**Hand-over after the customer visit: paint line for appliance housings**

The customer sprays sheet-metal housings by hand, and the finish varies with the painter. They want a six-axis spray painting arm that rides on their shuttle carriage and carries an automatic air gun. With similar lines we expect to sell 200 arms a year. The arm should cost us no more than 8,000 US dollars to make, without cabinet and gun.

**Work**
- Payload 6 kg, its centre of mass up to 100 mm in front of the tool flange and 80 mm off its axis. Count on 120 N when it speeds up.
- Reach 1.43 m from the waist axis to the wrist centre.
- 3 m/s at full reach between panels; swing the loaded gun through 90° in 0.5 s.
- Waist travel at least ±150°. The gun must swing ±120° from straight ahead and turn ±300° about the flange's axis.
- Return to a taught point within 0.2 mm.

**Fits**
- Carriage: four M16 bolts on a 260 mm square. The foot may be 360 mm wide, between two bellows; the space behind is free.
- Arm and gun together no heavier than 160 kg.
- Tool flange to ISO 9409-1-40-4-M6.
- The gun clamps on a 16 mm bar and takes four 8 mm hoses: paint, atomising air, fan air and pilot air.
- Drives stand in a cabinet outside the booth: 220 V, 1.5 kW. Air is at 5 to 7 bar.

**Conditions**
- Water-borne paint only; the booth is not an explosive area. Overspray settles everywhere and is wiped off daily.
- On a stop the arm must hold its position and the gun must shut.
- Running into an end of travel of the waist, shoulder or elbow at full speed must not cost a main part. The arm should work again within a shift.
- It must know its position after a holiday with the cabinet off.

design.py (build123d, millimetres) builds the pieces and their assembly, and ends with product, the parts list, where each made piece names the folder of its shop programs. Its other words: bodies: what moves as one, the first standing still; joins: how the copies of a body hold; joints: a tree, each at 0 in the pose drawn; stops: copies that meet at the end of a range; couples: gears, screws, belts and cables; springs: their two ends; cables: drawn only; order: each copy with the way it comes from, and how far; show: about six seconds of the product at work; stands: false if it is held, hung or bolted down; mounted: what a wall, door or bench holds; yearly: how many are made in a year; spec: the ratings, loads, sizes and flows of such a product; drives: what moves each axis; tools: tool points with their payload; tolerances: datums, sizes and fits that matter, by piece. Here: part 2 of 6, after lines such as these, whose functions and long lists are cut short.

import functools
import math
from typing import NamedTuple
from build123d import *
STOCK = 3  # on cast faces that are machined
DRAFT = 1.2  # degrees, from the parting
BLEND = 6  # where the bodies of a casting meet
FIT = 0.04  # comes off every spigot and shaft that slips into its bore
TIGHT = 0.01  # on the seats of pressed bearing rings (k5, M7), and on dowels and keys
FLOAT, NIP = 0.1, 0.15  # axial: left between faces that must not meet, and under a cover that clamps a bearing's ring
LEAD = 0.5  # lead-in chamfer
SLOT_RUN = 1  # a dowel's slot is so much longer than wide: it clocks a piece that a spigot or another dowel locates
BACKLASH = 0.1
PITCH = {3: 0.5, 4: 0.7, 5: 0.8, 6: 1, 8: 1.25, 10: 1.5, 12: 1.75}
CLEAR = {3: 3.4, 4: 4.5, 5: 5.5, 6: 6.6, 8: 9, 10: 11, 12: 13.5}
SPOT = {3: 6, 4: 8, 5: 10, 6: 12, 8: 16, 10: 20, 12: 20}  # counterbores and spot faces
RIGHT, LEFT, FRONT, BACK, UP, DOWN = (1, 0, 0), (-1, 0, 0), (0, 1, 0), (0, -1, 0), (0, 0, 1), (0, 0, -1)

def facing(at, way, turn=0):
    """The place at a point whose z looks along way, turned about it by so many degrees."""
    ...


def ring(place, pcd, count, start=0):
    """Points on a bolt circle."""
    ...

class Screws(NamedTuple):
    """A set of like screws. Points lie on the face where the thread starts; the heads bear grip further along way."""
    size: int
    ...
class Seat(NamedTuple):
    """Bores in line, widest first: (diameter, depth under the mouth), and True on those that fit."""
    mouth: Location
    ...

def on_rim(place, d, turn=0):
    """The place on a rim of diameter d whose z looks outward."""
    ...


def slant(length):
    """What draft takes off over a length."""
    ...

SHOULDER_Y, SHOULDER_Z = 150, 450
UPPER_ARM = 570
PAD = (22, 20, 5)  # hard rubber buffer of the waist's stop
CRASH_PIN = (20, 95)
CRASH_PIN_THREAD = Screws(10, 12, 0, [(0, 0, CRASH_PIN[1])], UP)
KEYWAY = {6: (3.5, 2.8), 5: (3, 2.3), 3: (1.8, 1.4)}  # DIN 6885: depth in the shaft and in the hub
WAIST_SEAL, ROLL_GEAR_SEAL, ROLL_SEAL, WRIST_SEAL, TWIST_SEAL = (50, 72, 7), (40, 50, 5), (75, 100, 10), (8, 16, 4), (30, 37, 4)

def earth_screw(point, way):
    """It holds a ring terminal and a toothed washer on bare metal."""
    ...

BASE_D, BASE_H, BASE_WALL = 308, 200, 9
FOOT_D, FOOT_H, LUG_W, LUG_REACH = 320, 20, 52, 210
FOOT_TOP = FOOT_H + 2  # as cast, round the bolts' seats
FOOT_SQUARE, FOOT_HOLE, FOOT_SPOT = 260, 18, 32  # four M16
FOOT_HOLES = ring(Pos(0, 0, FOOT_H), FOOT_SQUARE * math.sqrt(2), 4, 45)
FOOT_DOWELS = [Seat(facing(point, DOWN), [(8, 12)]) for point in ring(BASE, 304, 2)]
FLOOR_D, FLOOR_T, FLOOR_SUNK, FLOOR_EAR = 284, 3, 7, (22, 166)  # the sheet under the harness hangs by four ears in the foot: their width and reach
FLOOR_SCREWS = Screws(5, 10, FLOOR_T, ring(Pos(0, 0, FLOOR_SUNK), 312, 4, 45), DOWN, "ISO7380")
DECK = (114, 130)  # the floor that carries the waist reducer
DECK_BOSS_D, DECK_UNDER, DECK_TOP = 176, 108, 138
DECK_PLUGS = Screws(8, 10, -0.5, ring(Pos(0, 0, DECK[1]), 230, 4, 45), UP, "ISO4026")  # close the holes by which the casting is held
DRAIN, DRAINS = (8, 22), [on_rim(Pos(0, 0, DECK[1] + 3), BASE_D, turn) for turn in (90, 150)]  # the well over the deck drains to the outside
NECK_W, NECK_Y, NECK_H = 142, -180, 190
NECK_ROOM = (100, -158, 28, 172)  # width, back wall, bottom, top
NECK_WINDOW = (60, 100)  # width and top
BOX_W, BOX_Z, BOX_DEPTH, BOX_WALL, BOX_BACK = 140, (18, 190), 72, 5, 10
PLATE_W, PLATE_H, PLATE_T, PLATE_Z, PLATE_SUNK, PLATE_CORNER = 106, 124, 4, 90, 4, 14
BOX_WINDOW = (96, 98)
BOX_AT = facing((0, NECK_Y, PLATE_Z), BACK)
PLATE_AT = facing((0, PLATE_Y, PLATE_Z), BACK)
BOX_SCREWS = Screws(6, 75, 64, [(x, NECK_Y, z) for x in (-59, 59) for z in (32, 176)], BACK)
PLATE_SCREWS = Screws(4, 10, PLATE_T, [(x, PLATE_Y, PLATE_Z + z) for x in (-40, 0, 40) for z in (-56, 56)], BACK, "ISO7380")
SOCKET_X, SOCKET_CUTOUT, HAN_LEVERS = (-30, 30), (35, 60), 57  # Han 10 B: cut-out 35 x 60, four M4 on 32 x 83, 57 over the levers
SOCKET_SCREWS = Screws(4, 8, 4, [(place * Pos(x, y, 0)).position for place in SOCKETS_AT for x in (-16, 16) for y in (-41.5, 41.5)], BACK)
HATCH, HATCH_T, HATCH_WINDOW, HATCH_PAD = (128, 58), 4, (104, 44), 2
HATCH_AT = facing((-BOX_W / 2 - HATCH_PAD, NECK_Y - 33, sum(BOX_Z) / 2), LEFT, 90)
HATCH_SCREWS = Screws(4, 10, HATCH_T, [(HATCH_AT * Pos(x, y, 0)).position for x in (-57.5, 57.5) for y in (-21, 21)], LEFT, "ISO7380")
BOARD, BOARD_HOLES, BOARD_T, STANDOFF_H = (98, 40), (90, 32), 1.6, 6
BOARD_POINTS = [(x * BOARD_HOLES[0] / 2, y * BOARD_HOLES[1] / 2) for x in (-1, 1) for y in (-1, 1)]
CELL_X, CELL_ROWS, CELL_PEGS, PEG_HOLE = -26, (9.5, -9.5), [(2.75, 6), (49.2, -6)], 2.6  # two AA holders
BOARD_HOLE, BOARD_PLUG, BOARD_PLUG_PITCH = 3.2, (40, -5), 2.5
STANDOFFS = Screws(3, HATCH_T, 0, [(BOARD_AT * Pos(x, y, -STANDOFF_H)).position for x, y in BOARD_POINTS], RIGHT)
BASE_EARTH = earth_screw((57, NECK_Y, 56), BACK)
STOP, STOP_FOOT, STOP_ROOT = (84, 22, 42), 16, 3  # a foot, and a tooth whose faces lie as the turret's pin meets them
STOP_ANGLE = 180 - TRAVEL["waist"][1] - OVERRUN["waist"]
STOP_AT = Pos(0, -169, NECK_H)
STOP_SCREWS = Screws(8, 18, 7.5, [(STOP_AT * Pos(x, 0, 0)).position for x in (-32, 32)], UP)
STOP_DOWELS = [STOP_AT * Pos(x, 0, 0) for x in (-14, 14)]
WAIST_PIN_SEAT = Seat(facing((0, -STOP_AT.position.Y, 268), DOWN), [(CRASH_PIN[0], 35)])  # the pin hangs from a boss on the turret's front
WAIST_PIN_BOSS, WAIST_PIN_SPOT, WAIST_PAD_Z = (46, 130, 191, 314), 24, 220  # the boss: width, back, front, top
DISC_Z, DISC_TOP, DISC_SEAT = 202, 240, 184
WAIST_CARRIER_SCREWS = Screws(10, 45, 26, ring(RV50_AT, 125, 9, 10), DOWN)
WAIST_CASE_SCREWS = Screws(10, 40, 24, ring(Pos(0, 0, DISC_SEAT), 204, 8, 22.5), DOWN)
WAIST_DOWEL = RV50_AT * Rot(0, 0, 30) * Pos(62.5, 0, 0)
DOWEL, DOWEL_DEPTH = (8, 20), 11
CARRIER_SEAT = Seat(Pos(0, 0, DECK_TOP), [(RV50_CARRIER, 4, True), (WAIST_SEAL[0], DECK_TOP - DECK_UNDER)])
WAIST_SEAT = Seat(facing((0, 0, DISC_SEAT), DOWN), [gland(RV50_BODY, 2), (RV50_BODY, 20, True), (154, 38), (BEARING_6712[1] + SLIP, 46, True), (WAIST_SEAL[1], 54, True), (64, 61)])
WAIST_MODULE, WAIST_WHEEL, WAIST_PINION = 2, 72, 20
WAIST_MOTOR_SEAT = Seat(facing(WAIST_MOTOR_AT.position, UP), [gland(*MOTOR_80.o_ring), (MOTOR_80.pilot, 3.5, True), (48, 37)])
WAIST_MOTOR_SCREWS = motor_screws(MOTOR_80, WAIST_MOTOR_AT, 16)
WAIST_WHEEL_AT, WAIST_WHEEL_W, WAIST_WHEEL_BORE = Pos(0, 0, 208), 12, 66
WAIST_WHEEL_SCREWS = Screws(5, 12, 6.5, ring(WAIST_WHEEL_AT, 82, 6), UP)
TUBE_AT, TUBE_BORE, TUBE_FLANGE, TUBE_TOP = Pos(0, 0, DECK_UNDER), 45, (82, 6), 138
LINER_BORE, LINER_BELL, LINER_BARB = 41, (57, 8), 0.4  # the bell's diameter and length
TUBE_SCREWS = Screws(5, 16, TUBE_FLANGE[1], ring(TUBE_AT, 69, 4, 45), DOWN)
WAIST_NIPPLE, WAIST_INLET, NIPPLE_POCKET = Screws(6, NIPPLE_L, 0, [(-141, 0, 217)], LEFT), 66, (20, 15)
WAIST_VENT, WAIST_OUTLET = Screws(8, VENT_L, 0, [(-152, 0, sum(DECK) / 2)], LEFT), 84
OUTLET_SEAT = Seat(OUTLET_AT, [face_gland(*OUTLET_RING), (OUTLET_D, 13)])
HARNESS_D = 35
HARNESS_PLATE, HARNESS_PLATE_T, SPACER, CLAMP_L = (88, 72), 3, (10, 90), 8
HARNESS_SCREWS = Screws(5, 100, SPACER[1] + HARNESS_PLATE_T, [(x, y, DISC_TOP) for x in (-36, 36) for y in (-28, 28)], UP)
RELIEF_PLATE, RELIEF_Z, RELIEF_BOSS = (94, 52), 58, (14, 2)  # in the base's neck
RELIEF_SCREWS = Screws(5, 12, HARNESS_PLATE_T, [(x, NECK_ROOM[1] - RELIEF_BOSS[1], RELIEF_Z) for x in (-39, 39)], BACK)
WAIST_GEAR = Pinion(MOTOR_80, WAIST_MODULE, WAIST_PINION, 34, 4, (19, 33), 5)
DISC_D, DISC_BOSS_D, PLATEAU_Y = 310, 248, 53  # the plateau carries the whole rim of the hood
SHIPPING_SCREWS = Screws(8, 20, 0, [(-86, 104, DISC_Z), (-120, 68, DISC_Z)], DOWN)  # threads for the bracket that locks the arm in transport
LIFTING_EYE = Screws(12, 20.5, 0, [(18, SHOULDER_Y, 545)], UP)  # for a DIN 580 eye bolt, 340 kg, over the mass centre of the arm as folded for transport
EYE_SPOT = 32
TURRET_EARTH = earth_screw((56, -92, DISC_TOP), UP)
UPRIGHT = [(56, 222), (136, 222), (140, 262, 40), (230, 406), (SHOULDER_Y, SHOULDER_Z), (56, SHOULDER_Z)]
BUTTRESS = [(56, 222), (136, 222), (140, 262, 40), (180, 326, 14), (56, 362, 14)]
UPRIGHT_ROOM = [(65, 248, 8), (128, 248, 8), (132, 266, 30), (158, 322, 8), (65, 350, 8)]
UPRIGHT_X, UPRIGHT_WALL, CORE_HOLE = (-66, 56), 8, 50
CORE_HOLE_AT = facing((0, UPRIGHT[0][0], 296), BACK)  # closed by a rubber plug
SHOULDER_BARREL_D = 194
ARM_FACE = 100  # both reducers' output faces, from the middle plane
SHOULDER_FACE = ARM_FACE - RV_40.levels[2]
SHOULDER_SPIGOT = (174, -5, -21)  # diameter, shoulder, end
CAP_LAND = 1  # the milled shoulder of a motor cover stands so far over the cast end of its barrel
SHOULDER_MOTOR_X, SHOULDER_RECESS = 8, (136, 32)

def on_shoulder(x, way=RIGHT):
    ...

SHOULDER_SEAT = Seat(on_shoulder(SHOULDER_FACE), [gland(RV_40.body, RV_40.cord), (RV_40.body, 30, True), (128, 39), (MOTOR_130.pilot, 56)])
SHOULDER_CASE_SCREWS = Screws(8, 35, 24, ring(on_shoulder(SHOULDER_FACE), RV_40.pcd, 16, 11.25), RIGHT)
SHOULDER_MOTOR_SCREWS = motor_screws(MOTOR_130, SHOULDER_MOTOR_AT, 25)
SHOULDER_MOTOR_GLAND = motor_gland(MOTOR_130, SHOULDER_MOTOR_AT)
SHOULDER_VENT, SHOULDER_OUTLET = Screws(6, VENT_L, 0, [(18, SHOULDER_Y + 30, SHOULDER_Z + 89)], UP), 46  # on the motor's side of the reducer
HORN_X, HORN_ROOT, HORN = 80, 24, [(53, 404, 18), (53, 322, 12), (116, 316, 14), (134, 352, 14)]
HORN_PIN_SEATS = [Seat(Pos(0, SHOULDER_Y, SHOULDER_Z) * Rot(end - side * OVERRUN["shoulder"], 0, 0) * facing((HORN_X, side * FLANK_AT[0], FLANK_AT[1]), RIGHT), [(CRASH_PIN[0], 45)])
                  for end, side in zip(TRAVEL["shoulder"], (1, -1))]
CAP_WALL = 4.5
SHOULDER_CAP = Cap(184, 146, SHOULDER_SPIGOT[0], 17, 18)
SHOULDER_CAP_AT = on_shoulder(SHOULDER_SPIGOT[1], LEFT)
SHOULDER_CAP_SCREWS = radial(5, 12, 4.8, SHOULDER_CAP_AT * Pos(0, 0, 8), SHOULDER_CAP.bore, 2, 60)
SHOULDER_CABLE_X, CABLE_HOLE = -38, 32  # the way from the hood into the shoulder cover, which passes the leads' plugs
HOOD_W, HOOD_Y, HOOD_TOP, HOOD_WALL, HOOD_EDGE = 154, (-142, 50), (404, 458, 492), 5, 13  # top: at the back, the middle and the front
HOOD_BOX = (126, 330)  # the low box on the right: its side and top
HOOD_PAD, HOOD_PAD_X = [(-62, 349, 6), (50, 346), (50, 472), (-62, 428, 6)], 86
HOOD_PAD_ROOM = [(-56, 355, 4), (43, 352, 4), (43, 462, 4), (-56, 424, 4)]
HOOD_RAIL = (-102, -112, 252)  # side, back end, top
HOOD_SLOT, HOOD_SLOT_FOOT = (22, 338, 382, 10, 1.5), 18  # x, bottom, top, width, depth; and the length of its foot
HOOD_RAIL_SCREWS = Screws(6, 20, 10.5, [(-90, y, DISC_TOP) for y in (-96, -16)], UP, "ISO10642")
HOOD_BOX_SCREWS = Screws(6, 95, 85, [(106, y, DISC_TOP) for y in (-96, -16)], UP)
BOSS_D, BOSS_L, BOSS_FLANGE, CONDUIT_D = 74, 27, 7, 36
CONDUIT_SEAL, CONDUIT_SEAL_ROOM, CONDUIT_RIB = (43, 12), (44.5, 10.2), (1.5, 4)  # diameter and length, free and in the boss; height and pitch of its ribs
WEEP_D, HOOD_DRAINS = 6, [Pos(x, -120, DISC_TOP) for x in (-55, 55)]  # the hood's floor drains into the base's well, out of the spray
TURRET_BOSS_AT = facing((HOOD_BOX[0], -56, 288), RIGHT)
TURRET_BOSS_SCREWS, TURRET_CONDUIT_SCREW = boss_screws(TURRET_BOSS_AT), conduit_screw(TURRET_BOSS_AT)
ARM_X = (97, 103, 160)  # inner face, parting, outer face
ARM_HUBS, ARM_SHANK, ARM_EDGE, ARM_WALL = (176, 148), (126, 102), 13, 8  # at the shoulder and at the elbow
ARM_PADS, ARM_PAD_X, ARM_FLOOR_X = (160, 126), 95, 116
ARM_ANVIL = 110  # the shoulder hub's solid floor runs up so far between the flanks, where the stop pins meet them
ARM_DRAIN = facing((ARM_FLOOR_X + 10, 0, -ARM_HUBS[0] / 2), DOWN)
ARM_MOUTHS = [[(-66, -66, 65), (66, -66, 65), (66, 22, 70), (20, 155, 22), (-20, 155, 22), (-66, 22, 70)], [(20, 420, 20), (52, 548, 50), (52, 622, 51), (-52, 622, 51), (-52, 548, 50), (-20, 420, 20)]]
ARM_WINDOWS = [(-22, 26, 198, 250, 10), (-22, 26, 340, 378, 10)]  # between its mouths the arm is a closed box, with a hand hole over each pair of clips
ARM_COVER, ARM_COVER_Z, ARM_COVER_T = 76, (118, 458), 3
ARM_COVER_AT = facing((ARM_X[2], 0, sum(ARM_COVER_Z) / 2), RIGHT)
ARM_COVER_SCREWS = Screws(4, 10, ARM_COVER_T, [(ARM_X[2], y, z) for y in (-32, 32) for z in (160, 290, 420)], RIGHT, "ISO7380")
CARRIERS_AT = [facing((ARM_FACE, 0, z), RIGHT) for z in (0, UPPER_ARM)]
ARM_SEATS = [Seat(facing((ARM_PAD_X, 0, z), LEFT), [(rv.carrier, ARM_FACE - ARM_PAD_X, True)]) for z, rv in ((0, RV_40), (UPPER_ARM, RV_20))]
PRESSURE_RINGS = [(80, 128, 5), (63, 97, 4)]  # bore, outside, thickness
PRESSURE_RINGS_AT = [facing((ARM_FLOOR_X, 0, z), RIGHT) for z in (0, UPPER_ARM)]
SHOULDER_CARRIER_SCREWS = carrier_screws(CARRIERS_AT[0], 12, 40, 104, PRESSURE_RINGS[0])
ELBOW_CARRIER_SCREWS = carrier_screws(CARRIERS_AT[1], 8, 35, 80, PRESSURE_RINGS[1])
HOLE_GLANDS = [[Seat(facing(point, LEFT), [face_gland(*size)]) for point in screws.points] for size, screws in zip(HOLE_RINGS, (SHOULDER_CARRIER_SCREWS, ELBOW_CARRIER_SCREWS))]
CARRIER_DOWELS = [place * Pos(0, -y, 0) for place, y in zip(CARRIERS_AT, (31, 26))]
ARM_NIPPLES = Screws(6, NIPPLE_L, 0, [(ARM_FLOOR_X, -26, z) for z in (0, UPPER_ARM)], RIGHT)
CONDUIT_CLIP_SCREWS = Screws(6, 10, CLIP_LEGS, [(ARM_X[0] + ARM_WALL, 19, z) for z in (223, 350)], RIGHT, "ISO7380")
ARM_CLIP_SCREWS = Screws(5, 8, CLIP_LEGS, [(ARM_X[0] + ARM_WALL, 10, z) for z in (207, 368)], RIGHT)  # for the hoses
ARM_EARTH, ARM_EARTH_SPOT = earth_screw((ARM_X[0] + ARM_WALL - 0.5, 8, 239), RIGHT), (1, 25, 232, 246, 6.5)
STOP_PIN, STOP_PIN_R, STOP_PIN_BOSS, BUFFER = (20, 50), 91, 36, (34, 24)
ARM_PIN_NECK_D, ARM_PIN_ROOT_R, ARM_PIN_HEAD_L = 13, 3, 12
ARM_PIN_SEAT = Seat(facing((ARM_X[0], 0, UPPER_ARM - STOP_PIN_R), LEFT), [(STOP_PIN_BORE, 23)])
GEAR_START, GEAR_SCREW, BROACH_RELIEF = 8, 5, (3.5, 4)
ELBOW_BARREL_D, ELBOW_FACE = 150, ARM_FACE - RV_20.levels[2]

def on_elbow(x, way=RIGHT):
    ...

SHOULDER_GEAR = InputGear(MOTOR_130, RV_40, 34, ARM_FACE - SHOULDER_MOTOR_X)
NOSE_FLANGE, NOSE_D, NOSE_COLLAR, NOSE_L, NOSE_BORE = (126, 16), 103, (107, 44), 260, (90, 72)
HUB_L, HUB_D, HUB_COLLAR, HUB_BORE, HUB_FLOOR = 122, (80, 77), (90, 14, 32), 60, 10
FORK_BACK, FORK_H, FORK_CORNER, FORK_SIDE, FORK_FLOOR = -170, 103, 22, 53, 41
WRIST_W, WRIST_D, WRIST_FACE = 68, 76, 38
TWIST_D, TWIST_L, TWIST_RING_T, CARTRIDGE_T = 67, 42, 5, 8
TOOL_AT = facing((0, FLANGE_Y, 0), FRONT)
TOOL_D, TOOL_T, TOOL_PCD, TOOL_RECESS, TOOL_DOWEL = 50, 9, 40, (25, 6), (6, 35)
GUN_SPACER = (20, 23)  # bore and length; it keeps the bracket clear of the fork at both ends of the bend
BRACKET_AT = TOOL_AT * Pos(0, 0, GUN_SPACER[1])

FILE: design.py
BRACKET_T, BRACKET_W, BRACKET_R, BRACKET_BACK, BRACKET_LEG, BRACKET_L, BRACKET_TIP = 5, 54, 7, -29, 36, 95, 30
BRACKET_SIDE, BRACKET_CORNER, BRACKET_DOWEL_HOLE = [(BRACKET_W / 2, 30), (BRACKET_TIP / 2, BRACKET_L, 10)], 12, 6.1
BRACKET_SCREWS = Screws(6, 35, GUN_SPACER[1] + BRACKET_T, ring(TOOL_AT, TOOL_PCD, 4, 45), FRONT)
BRACKET_EARTH = earth_screw((BRACKET_AT * Pos(BRACKET_LEG + BRACKET_T, 0, 45)).position, RIGHT)
ROD_D, ROD_L, ROD_Z = 16, 80, 102
ROD_AT = TOOL_AT * facing((BRACKET_LEG, 0, ROD_Z), LEFT)
ROD_SCREW = Screws(8, 20, BRACKET_T, [ROD_AT.position], RIGHT)
GUN_LUG, GUN_BLOCK, GUN_Z, GUN_STROKE = 28, (34, 34), (-40, -20, 40, 52), 3  # z: back, block from and to, neck
GUN_AT = TOOL_AT * Pos(-20, GUN_LUG, ROD_Z)
GUN_PORTS = {"pilot": (-8.5, 0), "paint": (8.5, 14), "atomising": (-8.5, 30), "fan": (8.5, 30)}  # G1/8: x and z
GUN_PORTS_AT = {name: facing((x, GUN_BLOCK[1] / 2, z), FRONT) for name, (x, z) in GUN_PORTS.items()}
G_EIGHTH, PORT_DEPTH, FITTING_H = (9.73, 0.907), 8, 21
GUN_BARREL, GUN_NECK, GUN_TIP = (32, 26), 28, 66
PISTON_Z, NEEDLE_D, PAINT_BORE, ORIFICE, GUN_SPRING = (-19, -13), 4, 7, 0.8, (1.8, 16, 4)  # spring: wire, coil, turns
GUN_SCREW, GUN_SCREW_AT = (6, 6), facing((0, -GUN_LUG - (ROD_D - FIT) / 2, 0), BACK)

# ---------------------------------------------------------------- Zero marks
# A reamed hole on each side of every axis: in the upright pose a gauge with two pins enters both.
ZERO_HOLE = (3, 4)
ZERO_HOLES = {
    "Base": [on_rim(Pos(0, 0, 192), BASE_D - 2 * slant(192 - FOOT_H), 135)],
    "Turret": [on_rim(Pos(0, 0, 210), DISC_D, 135), on_rim(on_shoulder(52), SHOULDER_BARREL_D - 2 * slant(52))],
    "Upper arm": [on_rim(place * Pos(0, 0, 8), d, turn) for place, d, turn in zip(CARRIERS_AT, ARM_HUBS, (0, -10))],
    "Elbow housing": [on_rim(on_elbow(45), ELBOW_BARREL_D - 2 * slant(45), -10)],
    "Roll housing": [on_rim(Pos(0, 0, NOSE_L - 18), NOSE_COLLAR[0], 90)],
    "Roll hub": [on_rim(Pos(0, 0, 22), HUB_COLLAR[0], 90)],
    "Forearm": [Pos(44, 0, FORK_H / 2 - 1)],
    "Wrist body": [Pos(22, 0, WRIST_D / 2)],
    "Twist housing": [on_rim(Pos(0, 0, 35), TWIST_D, 90)],
    "Tool flange": [on_rim(Pos(0, 0, -5), TOOL_D, 90)],
}


# ---------------------------------------------------------------- Sketches and features
def outline(corners):
    """A polygon; a corner's third number rounds it, or chamfers it if it is negative."""
    with BuildSketch() as sketch:
        Polygon(*[corner[:2] for corner in corners], align=None)
        for x, y, size in (corner for corner in corners if len(corner) > 2):
            vertex = sketch.vertices().sort_by_distance((x, y, 0))[0]
            fillet(vertex, size) if size > 0 else chamfer(vertex, -size)
    return sketch.face() if sketch.face().normal_at().Z > 0 else -sketch.face()


def rectangle(x0, x1, y0, y1, r=0, top=None):
    """A rectangle with round corners; top is the radius of the upper two if it differs."""
    corners = [(x0, y0, r), (x1, y0, r), (x1, y1, top or r), (x0, y1, top or r)]
    return outline([corner if corner[2] else corner[:2] for corner in corners])


def disc(d, x=0, y=0):
    return Face(Wire.make_circle(d / 2, Plane((x, y, 0))))


def section(profile):
    """The half section of a round piece, from corners (radius, z)."""
    return Plane.XZ * outline(profile)


def spun(profile, place=Location()):
    with BuildPart() as part:
        revolve(section(profile), Axis.Z)
    return place * part.part


def drafted(face, plane, up=0, down=0, edge=0, draft=DRAFT):
    """A cast block that narrows both ways from its parting plane; edge rounds its ends."""
    with BuildPart() as block:
        for way, high in ((1, up), (-1, down)):
            if high:
                extrude(plane * face if way > 0 else -(plane * face), amount=high, taper=draft)
                if edge:
                    fillet(block.faces().filter_by(plane).sort_by(Axis(plane.origin, plane.z_dir * way))[-1].edges(), edge)
    return block.part


def teeth(module, count):
    """The outline of a 20 degree involute gear, with a tooth on +x."""
    pitch = module * count / 2
    base, tip, root = pitch * math.cos(math.radians(20)), pitch + module, pitch - 1.25 * module

    def involute(r):
        angle = math.acos(min(base / r, 1))
        return math.tan(angle) - angle

    def flank(r, k, side):
        angle = 2 * math.pi * k / count + side * ((math.pi * module - 2 * BACKLASH) / (4 * pitch) + involute(pitch) - involute(r))
        return r * math.cos(angle), r * math.sin(angle), 0

    foot, edges = max(base, root), []
    for k in range(count):
        for side in (-1, 1):
            edges.append(Edge.make_three_point_arc(*(flank(r, k, side) for r in (foot, (foot + tip) / 2, tip))))
            if foot > root:
                edges.append(Edge.make_line(flank(root, k, side), flank(foot, k, side)))
        edges.append(Edge.make_three_point_arc(*(flank(tip, k, side) for side in (-1, 0, 1))))
        edges.append(Edge.make_three_point_arc(flank(root, k, 1), flank(root, k + 0.5, 0), flank(root, k + 1, -1)))
    return Face(Wire(edges))


def drill_depth(screws):
    return screws.depth + 2 * PITCH[screws.size]


class Cut(BasePartObject):
    """Takes a round feature, given by its half section, out of the piece at each place."""

    def __init__(self, profile, places):
        tool = spun(profile).solid()
        super().__init__(Part([tool.moved(place) for place in places]), mode=Mode.SUBTRACT)


class Drilled(Cut):
    """Plain holes, depth under each place and above over it; they end flat, or in the drill's point."""

    def __init__(self, d, depth, places, above=0, point=False):
        super().__init__([(0, above), (d / 2, above), (d / 2, -depth), (0, -depth - point * d / 2 * math.tan(math.radians(31)))], places)


class Tapped(Cut):
    """The tapped holes of a set of screws: blind, with the drill's run-on and point, or through a wall. run drills on, to make a way for grease."""

    def __init__(self, screws, piece=Location(), through=0, run=0):
        r, core, deep = screws.size / 2, (screws.size - PITCH[screws.size]) / 2, run or drill_depth(screws)
        blind = [(r, -screws.depth), (core, -screws.depth), (core, -deep), (0, -deep - core * math.tan(math.radians(20)))]
        super().__init__([(0, 0.5), (r, 0.5), *([(r, -through), (0, -through)] if through else blind)], screws.holes(piece))


class Cleared(Cut):
    """The clearance holes of a set of screws; sunk counterbores or spot-faces them from so far above the heads' seats."""

    def __init__(self, screws, piece=Location(), sunk=0):
        r, low = CLEAR[screws.size] / 2, -screws.grip - 0.5
        if screws.kind == "ISO10642":
            head = 1.12 * screws.size
            mouth = [(0, sunk + 1), (head + sunk + 1, sunk + 1), (r, r - head)]
            low -= 1
        else:
            mouth = [(0, sunk), (SPOT[screws.size] / 2, sunk), (SPOT[screws.size] / 2, 0), (r, 0)] if sunk else [(0, 0.5), (r, 0.5)]
        super().__init__([*mouth, (r, low), (0, low)], screws.seats(piece))


class Bored(Cut):
    """The bores of a seat."""

    def __init__(self, seat):
        profile, top = [(0, 0)], 0
        for k, (d, depth, *_) in enumerate(seat.steps):
            profile += [(d / 2 + LEAD, -top), (d / 2, -top - LEAD)] if seat.led_in(k) else [(d / 2, -top)]
            profile.append((d / 2, -depth))
            top = depth
        super().__init__([*profile, (0, -top)], [seat.mouth])


class Zeroed(Drilled):
    """The zero marks of a piece."""

    def __init__(self, name):
        super().__init__(*ZERO_HOLE, ZERO_HOLES[name], above=1)


def one_of(screws, k):
    """One of a set of screws that look different ways."""
    return screws._replace(points=[screws.points[k]], way=screws.way[k])


def dowel_seat(place, way, d=DOWEL[0], depth=DOWEL_DEPTH):
    return Seat(facing(place.position, way), [(d, depth)])


def dowel_slot(place, d):
    """The slot for a dowel at a place; it points to the z axis."""
    x, y, z = place.position
    with BuildSketch() as slot:
        SlotCenterToCenter(SLOT_RUN, d + FIT, rotation=math.degrees(math.atan2(y, x)))
    return Pos(x, y, z) * slot.face()


def side_plane(x):
    return Plane.YZ.offset(x)


def back_plane(y):
    return Plane.XZ.offset(-y)


# ---------------------------------------------------------------- Base
def foot_outline():
    with BuildSketch() as foot:
        Circle(FOOT_D / 2)
        for turn in (45, -45):
            RectangleRounded(LUG_W, 2 * LUG_REACH, LUG_W / 2 - 1, rotation=turn)
        fillet([v for v in foot.vertices() if abs(math.hypot(v.X, v.Y) - FOOT_D / 2) < 0.1 and min(abs(v.X), abs(v.Y)) > 1], 16)
    return foot.face()


@functools.cache
def base_skin():
    floor, top = Plane.XY.offset(-STOCK), BASE_H + STOCK
    rim = BASE_D / 2 - slant(top - FOOT_H)
    with BuildPart() as skin:
        add(drafted(Rot(0, 0, 90) * disc(BASE_D + 2 * slant(FOOT_H + STOCK)), floor, top + STOCK))
        add(drafted(rectangle(-NECK_W / 2, NECK_W / 2, NECK_Y - 2 * STOCK, -100, 5), floor, NECK_H + 2 * STOCK))
        fillet([e for e in skin.edges(Select.NEW) if abs(e.tangent_at(0.5).Z) > 0.9], 14)
        add(drafted(foot_outline(), floor, FOOT_TOP + STOCK, edge=2.5))
        well, boss = rim - BASE_WALL, DECK_BOSS_D / 2
        revolve(section([(0, DECK_TOP + STOCK), (boss - 2, DECK_TOP + STOCK, 3), (boss, DECK[1], 4), (well - 2, DECK[1], 6), (well, top), (0, top)]), Axis.Z, mode=Mode.SUBTRACT)
    return skin.part


@functools.cache
def base_room():
    """The hollow under the deck, and the way out through the neck."""
    r, boss = BASE_D / 2 - BASE_WALL, DECK_BOSS_D / 2 - 10
    width, wall, low, high = NECK_ROOM
    with BuildPart() as room:
        revolve(section([(0, -STOCK), (r, -STOCK), (r - slant(DECK[0]), DECK[0], 6), (boss + 2, DECK[0], 4), (boss, DECK_UNDER - STOCK, 3), (0, DECK_UNDER - STOCK)]), Axis.Z)
        extrude(back_plane(wall) * rectangle(-width / 2, width / 2, low, high, 6), amount=wall - NECK_Y + 3 * STOCK)
        extrude(back_plane(wall) * rectangle(-NECK_WINDOW[0] / 2, NECK_WINDOW[0] / 2, low, NECK_WINDOW[1], 6), amount=-40)
        for place in RELIEF_SCREWS.holes():
            add(drafted(disc(RELIEF_BOSS[0]), Plane(place * Pos(0, 0, -3)), 3), mode=Mode.SUBTRACT)
    return room.part


def ear_pockets():
    half, reach = FLOOR_EAR[0] / 2 + 1, FLOOR_EAR[1] + 1
    return [Rot(0, 0, turn) * Pos(0, 0, FLOOR_SUNK) * rectangle(FLOOR_D / 2 - 8, reach, -half, half, 7) for turn in range(45, 360, 90)]


def waist_dowel_slot():
    """The floor of the slot for the dowel in the reducer's carrier."""
    return dowel_slot(WAIST_DOWEL * Pos(0, 0, -DOWEL_DEPTH), DOWEL[0])


def make_base():
    with BuildPart() as base:
        add(base_skin())
        add(base_room(), mode=Mode.SUBTRACT)
        split(bisect_by=Plane.XY, keep=Keep.TOP)
        split(bisect_by=Plane.XY.offset(BASE_H), keep=Keep.BOTTOM)
        extrude(back_plane(NECK_Y) * rectangle(-NECK_W / 2 - 5, NECK_W / 2 + 5, -1, BASE_H), amount=10, mode=Mode.SUBTRACT)
        extrude(Plane.XY.offset(NECK_H) * rectangle(-NECK_W / 2 - 5, NECK_W / 2 + 5, NECK_Y - 5, STOP_AT.position.Y + STOP[1] / 2 + 2), amount=10, mode=Mode.SUBTRACT)
        Drilled(DECK_BOSS_D + 4, 0, [CARRIER_SEAT.mouth], above=5)
        Drilled(DECK_BOSS_D, 0, [facing((0, 0, DECK_UNDER), DOWN)], above=5)
        Bored(CARRIER_SEAT)
        Cleared(WAIST_CARRIER_SCREWS)
        Drilled(FOOT_SPOT, 0, [Pos(point) for point in FOOT_HOLES], above=5)
        Drilled(FOOT_HOLE, FOOT_H, [Pos(point) for point in FOOT_HOLES])
        for seat in (*FOOT_DOWELS, OUTLET_SEAT, *(dowel_seat(place, UP) for place in STOP_DOWELS)):
            Bored(seat)
        extrude(waist_dowel_slot(), amount=DOWEL_DEPTH, mode=Mode.SUBTRACT)
        Drilled(*DRAIN, DRAINS, point=True)
        Tapped(DECK_PLUGS, through=DECK[1] - DECK[0])
        Tapped(WAIST_VENT, run=WAIST_OUTLET)
        extrude(ear_pockets(), amount=-FLOOR_SUNK, mode=Mode.SUBTRACT)
        for screws in (TUBE_SCREWS, BOX_SCREWS, STOP_SCREWS, RELIEF_SCREWS, FLOOR_SCREWS, BASE_EARTH):
            Tapped(screws)
        Zeroed("Base")
    return base.part


def base_floor_flat():
    """The harness's loop slides on it, and stays in the base when the arm is lifted."""
    with BuildSketch() as flat:
        Circle(FLOOR_D / 2)
        for turn in (45, -45):
            RectangleRounded(2 * FLOOR_EAR[1], FLOOR_EAR[0], 6, rotation=turn)
        with Locations(*[(point.X, point.Y) for point in FLOOR_SCREWS.points]):
            Circle(CLEAR[FLOOR_SCREWS.size] / 2, mode=Mode.SUBTRACT)
    return flat.face()


def make_base_floor():
    with BuildPart() as floor:
        extrude(base_floor_flat(), amount=FLOOR_T)
    return floor.part


def box_outline(inset=0):
    return rectangle(-BOX_W / 2 + inset, BOX_W / 2 - inset, BOX_Z[0] - PLATE_Z + inset, BOX_Z[1] - PLATE_Z - inset, 12 - inset)


@functools.cache
def box_skin():
    floor, (x, y, z), half = Plane.XY.offset(-STOCK), (BOX_AT.inverse() * HATCH_AT).position, HATCH[0] / 2 + 3
    with BuildPart() as skin:
        add(drafted(box_outline(), floor, BOX_DEPTH + STOCK, edge=4))
        add(drafted(rectangle(x - STOCK - 1, x + 10, y - half, y + half, 3), floor, z + HATCH[1] / 2 + STOCK + 2))
    return skin.part


def box_mouth():
    with BuildSketch() as inside:
        add(box_outline(BOX_WALL))
        for hole in BOX_SCREWS.holes(BOX_AT):  # a post in each corner
            with Locations((hole.position.X + math.copysign(6, hole.position.X), hole.position.Y + math.copysign(6, hole.position.Y))):
                RectangleRounded(27, 27, 7, mode=Mode.SUBTRACT)
        fillet([v for v in inside.vertices() if max(abs(v.X) - BOX_W / 2, BOX_Z[0] - PLATE_Z - v.Y, v.Y - BOX_Z[1] + PLATE_Z) > -BOX_WALL - 0.1], 4)
    return inside.face()


@functools.cache
def box_room():
    return drafted(box_mouth(), Plane.XY.offset(-STOCK), BOX_DEPTH + STOCK - BOX_BACK, edge=2)


def plate_outline(gap=0):
    return rectangle(-PLATE_W / 2 - gap, PLATE_W / 2 + gap, -PLATE_H / 2 - gap, PLATE_H / 2 + gap, PLATE_CORNER + gap)


def box_window():
    return rectangle(-BOX_WINDOW[0] / 2, BOX_WINDOW[0] / 2, -BOX_WINDOW[1] / 2, BOX_WINDOW[1] / 2, 6)


def hatch_window():
    return BOX_AT.inverse() * HATCH_AT * rectangle(-HATCH_WINDOW[0] / 2, HATCH_WINDOW[0] / 2, -HATCH_WINDOW[1] / 2, HATCH_WINDOW[1] / 2, 4.5)


def make_connector_box():
    with BuildPart() as box:
        add(box_skin())
        add(box_room(), mode=Mode.SUBTRACT)
        split(bisect_by=Plane.XY, keep=Keep.TOP)
        extrude(Plane.XY.offset(BOX_DEPTH - PLATE_SUNK) * plate_outline(0.5), amount=PLATE_SUNK, mode=Mode.SUBTRACT)
        extrude(Plane.XY.offset(BOX_DEPTH) * box_window(), amount=-12, mode=Mode.SUBTRACT)
        Cleared(BOX_SCREWS, BOX_AT, sunk=10)
        Tapped(PLATE_SCREWS, BOX_AT, through=7)
        split(bisect_by=side_plane(HATCH_AT.position.X), keep=Keep.TOP)
        extrude(hatch_window(), amount=-2 * BOX_WALL, mode=Mode.SUBTRACT)
        Tapped(HATCH_SCREWS, BOX_AT, through=2 * BOX_WALL)
    return box.part


def connector_plate_flat():
    with BuildSketch() as flat:
        add(plate_outline())
        with Locations(*[(x, 0) for x in SOCKET_X]):
            RectangleRounded(*SOCKET_CUTOUT, 2, mode=Mode.SUBTRACT)
        with Locations(*[hole.position for hole in PLATE_SCREWS.holes(PLATE_AT)]):
            Circle(CLEAR[PLATE_SCREWS.size] / 2, mode=Mode.SUBTRACT)
    return flat.face()


def make_connector_plate():
    with BuildPart() as plate:
        extrude(connector_plate_flat(), amount=PLATE_T)
        Tapped(SOCKET_SCREWS, PLATE_AT, through=PLATE_T)
    return plate.part


def battery_hatch_flat():
    with BuildSketch() as flat:
        RectangleRounded(*HATCH, 5)
        with Locations(*[hole.position for hole in HATCH_SCREWS.holes(HATCH_AT)]):
            Circle(CLEAR[HATCH_SCREWS.size] / 2, mode=Mode.SUBTRACT)
    return flat.face()


def make_battery_hatch():
    with BuildPart() as hatch:
        extrude(battery_hatch_flat(), amount=HATCH_T)
        Tapped(STANDOFFS, HATCH_AT, through=HATCH_T)
    return hatch.part


def make_battery_board():
    """Keeps the encoders' turn counts while the cabinet is off."""
    with BuildPart() as board:
        with BuildSketch():
            Rectangle(*BOARD)
            with Locations(*BOARD_POINTS):
                Circle(BOARD_HOLE / 2, mode=Mode.SUBTRACT)
            with Locations(*[(CELL_X, y) for y in CELL_ROWS]), Locations(*CELL_PEGS):
                Circle(PEG_HOLE / 2, mode=Mode.SUBTRACT)
        extrude(amount=BOARD_T)
    return board.part


def stop_outline():
    return rectangle(-STOP[0] / 2, STOP[0] / 2, -STOP[1] / 2, STOP[1] / 2, 2)


def stop_tooth():
    """Its faces lie one pad's thickness from the turret's pin at each end of the waist's travel."""
    angle, reach = math.radians(STOP_ANGLE), -STOP_AT.position.Y
    inner, outer = ((reach + y) * math.tan(angle) - (CRASH_PIN[0] / 2 + PAD[2]) / math.cos(angle) for y in (-STOP[1] / 2, STOP[1] / 2))
    return outline([(-outer, -STOP[1] / 2), (outer, -STOP[1] / 2), (inner, STOP[1] / 2), (-inner, STOP[1] / 2)])


def stop_dowel_slot():
    """The floor of the slot for the second dowel; the first takes the blow."""
    return dowel_slot(STOP_AT.inverse() * STOP_DOWELS[1] * Pos(0, 0, DOWEL_DEPTH), DOWEL[0])


def make_stop_block():
    with BuildPart() as block:
        extrude(stop_outline(), amount=STOP_FOOT)
        extrude(stop_tooth(), amount=STOP[2])
        fillet(block.edges().filter_by_position(Axis.Z, STOP_FOOT, STOP_FOOT).filter_by(lambda edge: abs(edge.center().X) < STOP[0] / 4 and abs(edge.center().Y) < 1), STOP_ROOT)
        Cleared(STOP_SCREWS, STOP_AT, sunk=STOP_FOOT)
        Bored(dowel_seat(STOP_AT.inverse() * STOP_DOWELS[0], DOWN))
        extrude(stop_dowel_slot(), amount=-DOWEL_DEPTH, mode=Mode.SUBTRACT)
    return block.part


def pad_flat():
    return rectangle(-PAD[0] / 2, PAD[0] / 2, -PAD[1] / 2, PAD[1] / 2, 2)


def make_stop_pad():
    with BuildPart() as pad:
        extrude(pad_flat(), amount=PAD[2])
    return pad.part


# ---------------------------------------------------------------- Waist
def cable_tube_profile():
    """Guards the harness in the reducer, and carries the upper seal's lip."""
    bore, r = TUBE_BORE / 2, (WAIST_SEAL[0] - FIT) / 2
    return [(bore, -TUBE_FLANGE[1], -1.5), (TUBE_FLANGE[0] / 2, -TUBE_FLANGE[1], -LEAD), (TUBE_FLANGE[0] / 2, 0), (r, 0), (r, TUBE_TOP, -1), (bore, TUBE_TOP)]


def make_cable_tube():
    with BuildPart() as tube:
        revolve(section(cable_tube_profile()), Axis.Z)
        Cleared(TUBE_SCREWS, TUBE_AT)
    return tube.part


def tube_liner_profile():
    """Keeps the jackets off the steel. The harness bends in over its bell, and its barb catches on the tube's rim."""
    bore, r, bell, low = LINER_BORE / 2, (TUBE_BORE + FIT) / 2, LINER_BELL[0] / 2, -TUBE_FLANGE[1]
    barb, rim = TUBE_BORE / 2 + LINER_BARB, TUBE_TOP + FLOAT
    return [(bore, low - LINER_BELL[1], 6), (bell, low - LINER_BELL[1], -1), (bell, low), (r, low), (r, rim), (barb, rim), (barb, rim + 0.6), (r - 0.3, rim + 4), (bore, rim + 4, 1.2)]


def make_tube_liner():
    with BuildPart() as liner:
        revolve(section(tube_liner_profile()), Axis.Z)
    return liner.part


def harness_plate_flat():
    """Holds the harness to the turret, on four posts high over the cable tube."""
    with BuildSketch() as flat:
        RectangleRounded(*HARNESS_PLATE, 8)
        Circle(HARNESS_D / 2, mode=Mode.SUBTRACT)
        with Locations(*[point[:2] for point in HARNESS_SCREWS.points]):
            Circle(CLEAR[HARNESS_SCREWS.size] / 2, mode=Mode.SUBTRACT)
    return flat.face()


def make_harness_plate():
    with BuildPart() as plate:
        extrude(harness_plate_flat(), amount=HARNESS_PLATE_T)
    return plate.part


def relief_plate_flat():
    """Holds the harness to the base, so that box and sockets come off on the loops behind it."""
    with BuildSketch() as flat:
        RectangleRounded(*RELIEF_PLATE, 5)
        Circle(HARNESS_D / 2, mode=Mode.SUBTRACT)
        with Locations(*[(x, 0) for x, _, _ in RELIEF_SCREWS.points]):
            Circle(CLEAR[RELIEF_SCREWS.size] / 2, mode=Mode.SUBTRACT)
    return flat.face()


def make_relief_plate():
    with BuildPart() as plate:
        extrude(relief_plate_flat(), amount=HARNESS_PLATE_T)
    return plate.part


def tip_radius(module, count):
    return module * (count + 2) / 2


def waist_wheel_profile():
    r = tip_radius(WAIST_MODULE, WAIST_WHEEL)
    return [(WAIST_WHEEL_BORE / 2, 0, -LEAD), (r, 0), (r, WAIST_WHEEL_W), (WAIST_WHEEL_BORE / 2, WAIST_WHEEL_W, -LEAD)]

def make_waist_wheel():
    with BuildPart() as wheel:
        extrude(teeth(WAIST_MODULE, WAIST_WHEEL), amount=WAIST_WHEEL_W)
        Drilled(WAIST_WHEEL_BORE, 0, [Location()], above=WAIST_WHEEL_W)
        chamfer([e for e in wheel.edges().filter_by(GeomType.CIRCLE) if abs(e.radius - WAIST_WHEEL_BORE / 2) < 0.01], LEAD)
        Cleared(WAIST_WHEEL_SCREWS, WAIST_WHEEL_AT, sunk=WAIST_WHEEL_W)
    return wheel.part


def keyway(motor):
    """The section of a hub's keyway, on +x."""
    return rectangle(0, motor.shaft / 2 + KEYWAY[motor.key[0]][1], -motor.key[0] / 2, motor.key[0] / 2)


def pinion_profile(gear):
    bore, r = gear.motor.shaft / 2, tip_radius(gear.module, gear.teeth)
    return [(bore, gear.start, -LEAD), (gear.hub / 2, gear.start, -LEAD), (gear.hub / 2, gear.face[0]), (r, gear.face[0]), (r, gear.face[1]), (bore, gear.face[1], -LEAD)]


def pinion_screw(gear):
    """Where the set screw meets the shaft, a quarter turn from the key."""
    return facing((0, gear.motor.shaft / 2, (gear.start + gear.face[0]) / 2), FRONT)


def pinion(gear):
    with BuildPart() as part:
        extrude(Plane.XY.offset(gear.face[0]) * teeth(gear.module, gear.teeth), amount=gear.face[1] - gear.face[0])
        extrude(Plane.XY.offset(gear.start) * disc(gear.hub), amount=gear.face[0] - gear.start)
        revolve(section(pinion_profile(gear)), Axis.Z, mode=Mode.INTERSECT)
        extrude(keyway(gear.motor), amount=gear.face[1], mode=Mode.SUBTRACT)
        Drilled(gear.screw, 2, [pinion_screw(gear)], above=gear.hub)
    return part.part


def make_waist_pinion():
    return pinion(WAIST_GEAR)


# ---------------------------------------------------------------- Turret
def roofed(low, high, back=-DISC_D / 2 - 9, front=DISC_D / 2 + 9):
    """A slab whose faces slope away from the turret's parting, the middle plane."""
    return drafted(rectangle(back, front, low, high), Plane.YZ, DISC_D / 2 + 1, DISC_D / 2 + 1)


@functools.cache
def turret_skin():
    r, under = DISC_D / 2, DISC_Z - STOCK - 2
    axis, (width, back, front, top) = Plane(on_shoulder(0)), WAIST_PIN_BOSS
    with BuildPart() as skin:
        revolve(section([(0, under - 1), (r, under - 1), (r, DISC_TOP + 6), (0, DISC_TOP + 6)]), Axis.Z)
        add(roofed(under, DISC_TOP - 1), mode=Mode.INTERSECT)
        add(spun([(0, DISC_SEAT - 9), (DISC_BOSS_D / 2 + STOCK, DISC_SEAT - 9), (DISC_BOSS_D / 2 + STOCK, DISC_Z), (0, DISC_Z)]) & roofed(DISC_SEAT - STOCK - 2, DISC_TOP))
        add(drafted(outline(UPRIGHT), Plane.YZ, up=UPRIGHT_X[1], edge=6) + drafted(outline(BUTTRESS), Plane.YZ, down=-UPRIGHT_X[0], edge=10))
        fillet(skin.edges(Select.NEW), BLEND)
        add(drafted(disc(SHOULDER_BARREL_D), axis, SHOULDER_FACE + STOCK, -SHOULDER_SPIGOT[1] - CAP_LAND))
        fillet([e for e in skin.edges(Select.NEW) if e.center().X > 1], BLEND)
        add(drafted(disc(SHOULDER_SPIGOT[0] + 2 * STOCK + 1), axis, down=STOCK - SHOULDER_SPIGOT[2]))
        add(drafted(outline(HORN), Plane.YZ, HORN_X + STOCK, edge=1))
        add(drafted(rectangle(back, front, WAIST_PIN_SEAT.mouth.position.Z - STOCK, top, 5), Plane.YZ, width / 2, width / 2, edge=3))
        add(spun([(0, DISC_Z), (r, DISC_Z), (r, DISC_TOP + 6), (0, DISC_TOP + 6)]) & roofed(DISC_Z + 10, DISC_TOP + STOCK + 2, front=PLATEAU_Y))
    return skin.part


@functools.cache
def turret_room():
    """The hollow of the upright, whose core is held through a hole behind the hood."""
    with BuildPart() as room:
        add(drafted(outline(UPRIGHT_ROOM), Plane.YZ, UPRIGHT_X[1] - UPRIGHT_WALL, -UPRIGHT_X[0] - UPRIGHT_WALL, edge=5))
        add(drafted(outline(HORN), side_plane(UPRIGHT_X[1]), down=UPRIGHT_X[1] - HORN_ROOT, edge=4), mode=Mode.SUBTRACT)
        extrude(Plane(CORE_HOLE_AT * Pos(0, 0, -20)) * disc(CORE_HOLE), amount=56)
    return room.part


def square(size, r, x=0, y=0):
    return rectangle(x - size / 2, x + size / 2, y - size / 2, y + size / 2, r)


def turn_spigot(place, spigot, shoulder=9):
    """What is milled off round and in front of a cover's spigot; place lies on its shoulder."""
    r, length = spigot[0] / 2 - FIT, spigot[1] - spigot[2]
    return spun([(r, 0), (r + shoulder, 0), (r + shoulder, length + 5), (0, length + 5), (0, length), (r, length, -LEAD)], place)


def make_turret():
    with BuildPart() as turret:
        add(turret_skin())
        add(turret_room(), mode=Mode.SUBTRACT)
        revolve(section([(0, DISC_SEAT), (DISC_BOSS_D / 2, DISC_SEAT), (DISC_BOSS_D / 2, DISC_Z), (DISC_D, DISC_Z), (DISC_D, 0), (0, 0)]), Axis.Z, mode=Mode.SUBTRACT)
        extrude(Plane.XY.offset(DISC_TOP) * rectangle(-DISC_D, DISC_D, -DISC_D, PLATEAU_Y + 1), amount=10, mode=Mode.SUBTRACT)
        Drilled(SHOULDER_BARREL_D, 0, [SHOULDER_SEAT.mouth], above=HORN_X + STOCK - SHOULDER_FACE)
        add(turn_spigot(SHOULDER_CAP_AT, SHOULDER_SPIGOT), mode=Mode.SUBTRACT)
        extrude(Plane(on_shoulder(SHOULDER_MOTOR_X, LEFT)) * square(*SHOULDER_RECESS), amount=40, mode=Mode.SUBTRACT)
        extrude(side_plane(HORN_X) * outline(HORN), amount=2 * STOCK, mode=Mode.SUBTRACT)
        Drilled(WAIST_PIN_SPOT, 0, [WAIST_PIN_SEAT.mouth], above=STOCK + 1)
        for seat in (WAIST_SEAT, WAIST_MOTOR_SEAT, SHOULDER_SEAT, SHOULDER_MOTOR_GLAND, WAIST_PIN_SEAT, *HORN_PIN_SEATS):
            Bored(seat)
        Drilled(WEEP_D, DISC_TOP - DISC_Z, HOOD_DRAINS)
        for screws in (WAIST_CASE_SCREWS, WAIST_MOTOR_SCREWS, SHOULDER_CASE_SCREWS, SHOULDER_MOTOR_SCREWS, HOOD_RAIL_SCREWS, HOOD_BOX_SCREWS, HARNESS_SCREWS, TURRET_EARTH, LIFTING_EYE):
            Tapped(screws)
        Drilled(EYE_SPOT, 0, LIFTING_EYE.holes(), above=4)
        Drilled(NIPPLE_POCKET[0], 0, WAIST_NIPPLE.holes(), above=NIPPLE_POCKET[1])
        Tapped(WAIST_NIPPLE, run=WAIST_INLET)
        Drilled(SPOT[SHOULDER_VENT.size], 0, SHOULDER_VENT.holes(), above=6)
        Tapped(SHOULDER_VENT, run=SHOULDER_OUTLET)
        Tapped(SHOULDER_CAP_SCREWS, through=11)
        Tapped(SHIPPING_SCREWS, through=DISC_TOP - DISC_Z)
        Zeroed("Turret")
    return turret.part


def crash_pin_profile():
    r = (CRASH_PIN[0] + 3 * TIGHT) / 2
    return [(0, 0), (r, 0, -1.5), (r, CRASH_PIN[1], -1.5), (0, CRASH_PIN[1])]


def make_crash_pin():
    with BuildPart() as pin:
        revolve(section(crash_pin_profile()), Axis.Z)
        Tapped(CRASH_PIN_THREAD)
    return pin.part


def hood_body(inset):
    """The hood's main body, inset by a wall for its hollow. It narrows toward the back and slopes down to it."""
    back, front = HOOD_Y[0] + inset, HOOD_Y[1] - inset
    low, half, drop = DISC_TOP - 2 * STOCK, HOOD_W / 2 - inset, 1.1 * inset
    with BuildPart() as body:
        with BuildSketch(Plane.YZ):
            with BuildLine():
                Polyline((back, HOOD_TOP[0] - drop / 2), (back, low - 20), (front, low - 20), (front, HOOD_TOP[2] - 1.3 * drop))
                ThreePointArc((front, HOOD_TOP[2] - 1.3 * drop), (sum(HOOD_Y) / 2, HOOD_TOP[1] - drop), (back, HOOD_TOP[0] - drop / 2))
            make_face()
        extrude(amount=HOOD_W, both=True)
        add(drafted(rectangle(-half, half, low - 2 * inset, 600), back_plane(HOOD_Y[1]), HOOD_Y[1] - HOOD_Y[0] + 1), mode=Mode.INTERSECT)
        fillet([e for e in body.edges() if e.center().Z > DISC_TOP and e.center().Y < front - 1], HOOD_EDGE - inset)
    return body.part


@functools.cache
def hood_skin():
    front, length, low = back_plane(HOOD_Y[1]), HOOD_Y[1] - HOOD_Y[0], DISC_TOP - 2 * STOCK
    with BuildPart() as skin:
        add(hood_body(0))
        with BuildPart(mode=Mode.PRIVATE) as pads:
            extrude(Plane.YZ * outline(HOOD_PAD), amount=HOOD_PAD_X + 2, both=True)
            add(drafted(rectangle(-HOOD_PAD_X, HOOD_PAD_X, 300, 500), front, length), mode=Mode.INTERSECT)
            fillet([e for e in pads.edges() if abs(e.center().X) > HOOD_W / 2 and e.center().Y < HOOD_Y[1] - 1], 4)
        box = drafted(rectangle(40, HOOD_BOX[0] + 2 * STOCK, low, HOOD_BOX[1] + 2, top=HOOD_EDGE), front, length, edge=HOOD_WALL)
        rail = drafted(rectangle(HOOD_RAIL[0], -60, low, HOOD_RAIL[2] + 2, top=3), front, HOOD_Y[1] - HOOD_RAIL[1])
        for part in (pads.part, box, rail):
            add(part)
            fillet([e for e in skin.edges(Select.NEW) if e.center().Y < HOOD_Y[1] - 1 and e.center().Z > DISC_TOP], BLEND / 2)
        add(drafted(hood_slot(), back_plane(HOOD_Y[0]), down=HOOD_SLOT[4], draft=10), mode=Mode.SUBTRACT)
    return skin.part


@functools.cache
def hood_room():
    with BuildPart() as room:
        with BuildSketch(Plane.XY.offset(DISC_TOP + HOOD_WALL)):  # the low box has a floor, and a post for each screw
            add(rectangle(20, HOOD_BOX[0] - 8, HOOD_Y[0] + HOOD_WALL + 1, HOOD_Y[1] - HOOD_WALL - 1, 6))
            with Locations(*[(x + 8, y) for x, y, _ in HOOD_BOX_SCREWS.points]):
                SlotCenterToCenter(16, 16, mode=Mode.SUBTRACT)
        extrude(amount=HOOD_BOX[1] - DISC_TOP - 2 * HOOD_WALL - 2)
        add(hood_body(HOOD_WALL))
        extrude(Plane.YZ * outline(HOOD_PAD_ROOM), amount=HOOD_PAD_X - HOOD_WALL - 2, both=True)
    return room.part


def hood_slot():
    x, low, high, width, _ = HOOD_SLOT
    left, right, toe, r = x - width / 2, x + width / 2, x - width / 2 + HOOD_SLOT_FOOT, width / 2 - 1
    return outline([(left, low, r), (toe, low, r), (toe, low + width, r), (right, low + width, 2), (right, high, r), (left, high, r)])


HOOD_CONDUIT_SEAT = Seat(TURRET_BOSS_AT, [(CONDUIT_D + 2, 10)])
HOOD_BUSH_SEAT = Seat(facing((SHOULDER_CABLE_X, HOOD_Y[1], SHOULDER_Z), FRONT), [(CABLE_HOLE, HOOD_WALL + 1)])


def make_turret_hood():
    with BuildPart() as hood:
        add(hood_skin())
        add(hood_room(), mode=Mode.SUBTRACT)
        split(bisect_by=Plane.XY.offset(DISC_TOP), keep=Keep.TOP)
        split(bisect_by=side_plane(HOOD_BOX[0]), keep=Keep.BOTTOM)
        Bored(HOOD_CONDUIT_SEAT)
        Bored(HOOD_BUSH_SEAT)
        Tapped(TURRET_BOSS_SCREWS, through=9)
        Cleared(HOOD_RAIL_SCREWS, sunk=2)
        Cleared(HOOD_BOX_SCREWS, sunk=8)
    return hood.part


def conduit_boss_profile():
    r, room, depth = CONDUIT_D / 2, CONDUIT_SEAL_ROOM[0] / 2, CONDUIT_SEAL_ROOM[1]
    return [(room, 0, -LEAD), (BOSS_D / 2, 0), (BOSS_D / 2, BOSS_FLANGE, -1), (27, BOSS_FLANGE), (r + 5, BOSS_L, 2), (r, BOSS_L, -1), (r, depth), (room, depth)]


def make_conduit_boss():
    with BuildPart() as boss:
        revolve(section(conduit_boss_profile()), Axis.Z)
        Cleared(TURRET_BOSS_SCREWS, TURRET_BOSS_AT)
        Tapped(TURRET_CONDUIT_SCREW, TURRET_BOSS_AT, through=8)
    return boss.part


def cap_skin(cap):
    return drafted(disc(cap.d), Plane.XY.offset(-STOCK), cap.length + STOCK, edge=cap.edge)


def cap_room(cap):
    lip, inside, end = cap.bore / 2 - STOCK, cap.d / 2 - CAP_WALL, cap.length - CAP_WALL
    return spun([(0, -STOCK), (lip, -STOCK), (lip, cap.seat - 1), (inside - slant(cap.seat + 9), cap.seat + 6), (inside - slant(end + STOCK), end, cap.edge - CAP_WALL), (0, end)])


def cap_bore(cap):
    return Seat(facing((0, 0, 0), DOWN), [(cap.bore, cap.seat + 6, True)])


def motor_cover(cap, screws, place):
    with BuildPart() as cover:
        add(cap_skin(cap))
        add(cap_room(cap), mode=Mode.SUBTRACT)
        split(bisect_by=Plane.XY, keep=Keep.TOP)
        Bored(cap_bore(cap))
        Cleared(screws, place)
    return cover.part


def cable_notch():
    """It is open to the mouth."""
    r = CABLE_HOLE / 2
    with BuildPart() as notch:
        extrude(side_plane(-SHOULDER_CAP.d / 2 - 1) * rectangle(-r, r, -STOCK, SHOULDER_SPIGOT[1] - SHOULDER_CABLE_X + r, top=r - 0.5), amount=12)
    return notch.part


def make_shoulder_cover():
    with BuildPart() as cover:
        add(motor_cover(SHOULDER_CAP, SHOULDER_CAP_SCREWS, SHOULDER_CAP_AT))
        add(cable_notch(), mode=Mode.SUBTRACT)
    return cover.part


def input_gear_profile(gear):
    """Sleeve, relief for the keyway's broach, neck for the hob to run out, and the blank of the teeth."""
    bore, floor, rv = gear.motor.shaft / 2, gear.motor.shaft_length, gear.reducer
    tip, neck, hole = tip_radius(rv.module, rv.pinion), rv.module * (rv.pinion / 2 - 1.25) - 0.2, CLEAR[GEAR_SCREW] / 2
    relief = bore + BROACH_RELIEF[0]
    return [(bore, GEAR_START, -LEAD), (gear.sleeve / 2, GEAR_START, -LEAD), (gear.sleeve / 2, floor + 3.5, -2.5), (neck, floor + 5.5), (neck, gear.face[0] - 3), (tip, gear.face[0]), (tip, gear.face[1]),
            (hole, gear.face[1]), (hole, floor), (relief, floor), (relief, floor - BROACH_RELIEF[1]), (bore, floor - BROACH_RELIEF[1])]


def input_gear(gear):
    with BuildPart() as part:
        extrude(Plane.XY.offset(gear.face[0] - 4) * teeth(gear.reducer.module, gear.reducer.pinion), amount=20)
        extrude(disc(gear.sleeve + 2), amount=gear.face[0] - 4)
        revolve(section(input_gear_profile(gear)), Axis.Z, mode=Mode.INTERSECT)
        extrude(keyway(gear.motor), amount=gear.motor.shaft_length - BROACH_RELIEF[1], mode=Mode.SUBTRACT)
    return part.part


def gear_screw(gear):
    """The screw that draws an input gear against the end of its motor's shaft."""
    grip = gear.face[1] - gear.motor.shaft_length
    return Screws(GEAR_SCREW, 5 * math.ceil((grip + 9) / 5), grip, [(0, 0, gear.motor.shaft_length)], UP)


def make_shoulder_input_gear():
    return input_gear(SHOULDER_GEAR)


# ---------------------------------------------------------------- Upper arm
def arm_outline(inset=0):
    with BuildSketch() as sketch:
        for z, d in zip((0, UPPER_ARM), ARM_HUBS):
            with Locations((0, z)):
                Circle(d / 2 - inset)
        low, high = (width / 2 - inset for width in ARM_SHANK)
        Polygon((-low, 0), (low, 0), (high, UPPER_ARM), (-high, UPPER_ARM), align=None)
        fillet([v for v in sketch.vertices() if 20 < v.Y < UPPER_ARM - 20], 200 + inset)
    return sketch.face()


@functools.cache
def arm_skin():
    parting = side_plane(ARM_X[1])
    with BuildPart() as skin:
        add(drafted(arm_outline(), parting, up=ARM_X[2] - ARM_X[1], edge=ARM_EDGE))
        add(drafted(arm_outline(), parting, down=ARM_X[1] - ARM_X[0], edge=3))
        for z, d in zip((0, UPPER_ARM), ARM_PADS):
            add(drafted(disc(d, 0, z), parting, down=ARM_X[1] - ARM_PAD_X + STOCK))
    return skin.part


def arm_stop_pin_profile():
    r, neck = (STOP_PIN[0] + TIGHT) / 2, ARM_PIN_NECK_D / 2
    shank, head, end = ARM_PIN_SEAT.steps[0][1], STOP_PIN[1] - ARM_PIN_HEAD_L, STOP_PIN[1]
    return [(0, 0), (r, 0, -1.5), (r, shank), (neck, shank, ARM_PIN_ROOT_R), (neck, head), (r, head, -1.5), (r, end, -1.5), (0, end)]


def make_arm_stop_pin():
    with BuildPart() as pin:
        revolve(section(arm_stop_pin_profile()), Axis.Z)
    return pin.part


def arm_openings():
    return [*map(outline, ARM_MOUTHS), *(rectangle(*window) for window in ARM_WINDOWS)]


@functools.cache
def arm_room():
    """The hollow for the conduit, and the openings in its outer wall."""
    web, pin = ARM_X[0] + ARM_WALL, ARM_PIN_SEAT.mouth.position
    with BuildPart() as room:
        add(drafted(arm_outline(ARM_WALL), side_plane(web + 5), ARM_X[2] - ARM_WALL - web - 5, 5, edge=4))
        for z, d in zip((0, UPPER_ARM), ARM_HUBS):
            add(drafted(disc(d - 6, 0, z), side_plane(web - 1), ARM_FLOOR_X + 2 - web + 1, edge=3, draft=10), mode=Mode.SUBTRACT)
        add(drafted(rectangle(-ARM_HUBS[0] / 2, ARM_HUBS[0] / 2, 0, ARM_ANVIL, 6), side_plane(web - 1), ARM_FLOOR_X + 2 - web + 1, edge=3, draft=10), mode=Mode.SUBTRACT)
        add(drafted(disc(STOP_PIN_BOSS + 6, pin.Y, pin.Z), side_plane(web - 1), ARM_PIN_SEAT.steps[0][1], edge=3, draft=10), mode=Mode.SUBTRACT)
        for opening in arm_openings():
            extrude(side_plane(ARM_X[2] - ARM_WALL - 6) * opening, amount=ARM_WALL + 6)
    return room.part


def arm_dowel_slots():
    """The floors of the slots for the dowels in both carriers."""
    return [place * dowel_slot(place.inverse() * dowel * Pos(0, 0, DOWEL_DEPTH), DOWEL[0]) for place, dowel in zip(CARRIERS_AT, CARRIER_DOWELS)]


def make_upper_arm():
    with BuildPart() as arm:
        add(arm_skin())
        add(arm_room(), mode=Mode.SUBTRACT)
        split(bisect_by=side_plane(ARM_PAD_X), keep=Keep.TOP)
        for seat in (*ARM_SEATS, *HOLE_GLANDS[0], *HOLE_GLANDS[1], ARM_PIN_SEAT):
            Bored(seat)
        extrude(arm_dowel_slots(), amount=-DOWEL_DEPTH, mode=Mode.SUBTRACT)
        for (_, d, _), place in zip(PRESSURE_RINGS, PRESSURE_RINGS_AT):
            Drilled(d + 2, 0, [place], above=3)
        for screws in (SHOULDER_CARRIER_SCREWS, ELBOW_CARRIER_SCREWS):
            Cleared(screws)
        Tapped(ARM_NIPPLES, through=ARM_FLOOR_X - ARM_FACE)
        extrude(side_plane(ARM_EARTH.points[0][0]) * rectangle(*ARM_EARTH_SPOT), amount=2, mode=Mode.SUBTRACT)
        for screws in (ARM_COVER_SCREWS, CONDUIT_CLIP_SCREWS, ARM_CLIP_SCREWS, ARM_EARTH):
            Tapped(screws, through=ARM_WALL + 1)
        Drilled(WEEP_D, ARM_WALL + 2, [ARM_DRAIN])
        Zeroed("Upper arm")
    return arm.part


def pressure_ring_flat(k):
    """Spreads the load of a carrier's screws over the aluminium."""
    (bore, d, _), screws = PRESSURE_RINGS[k], (SHOULDER_CARRIER_SCREWS, ELBOW_CARRIER_SCREWS)[k]
    with BuildSketch() as flat:
        Circle(d / 2)
        Circle(bore / 2, mode=Mode.SUBTRACT)
        with Locations(*[hole.position for hole in screws.holes(CARRIERS_AT[k])]):
            Circle(CLEAR[screws.size] / 2, mode=Mode.SUBTRACT)
    return flat.face()


def pressure_ring(k):
    with BuildPart() as part:
        extrude(pressure_ring_flat(k), amount=PRESSURE_RINGS[k][2])
    return part.part


def make_shoulder_pressure_ring():
    return pressure_ring(0)


def make_elbow_pressure_ring():
    return pressure_ring(1)


def arm_cover_flat():
    half = (ARM_COVER_Z[1] - ARM_COVER_Z[0]) / 2
    with BuildSketch() as flat:
        RectangleRounded(ARM_COVER, 2 * half, 6)
        with Locations((0, -half - 6), (0, half + 6)):  # the conduit leaves at both ends
            Circle(26, mode=Mode.SUBTRACT)
        with Locations(*[hole.position for hole in ARM_COVER_SCREWS.holes(ARM_COVER_AT)]):
            Circle(CLEAR[ARM_COVER_SCREWS.size] / 2, mode=Mode.SUBTRACT)
    return flat.face()


def make_arm_cover():
    with BuildPart() as cover:
        extrude(arm_cover_flat(), amount=ARM_COVER_T)
    return cover.part
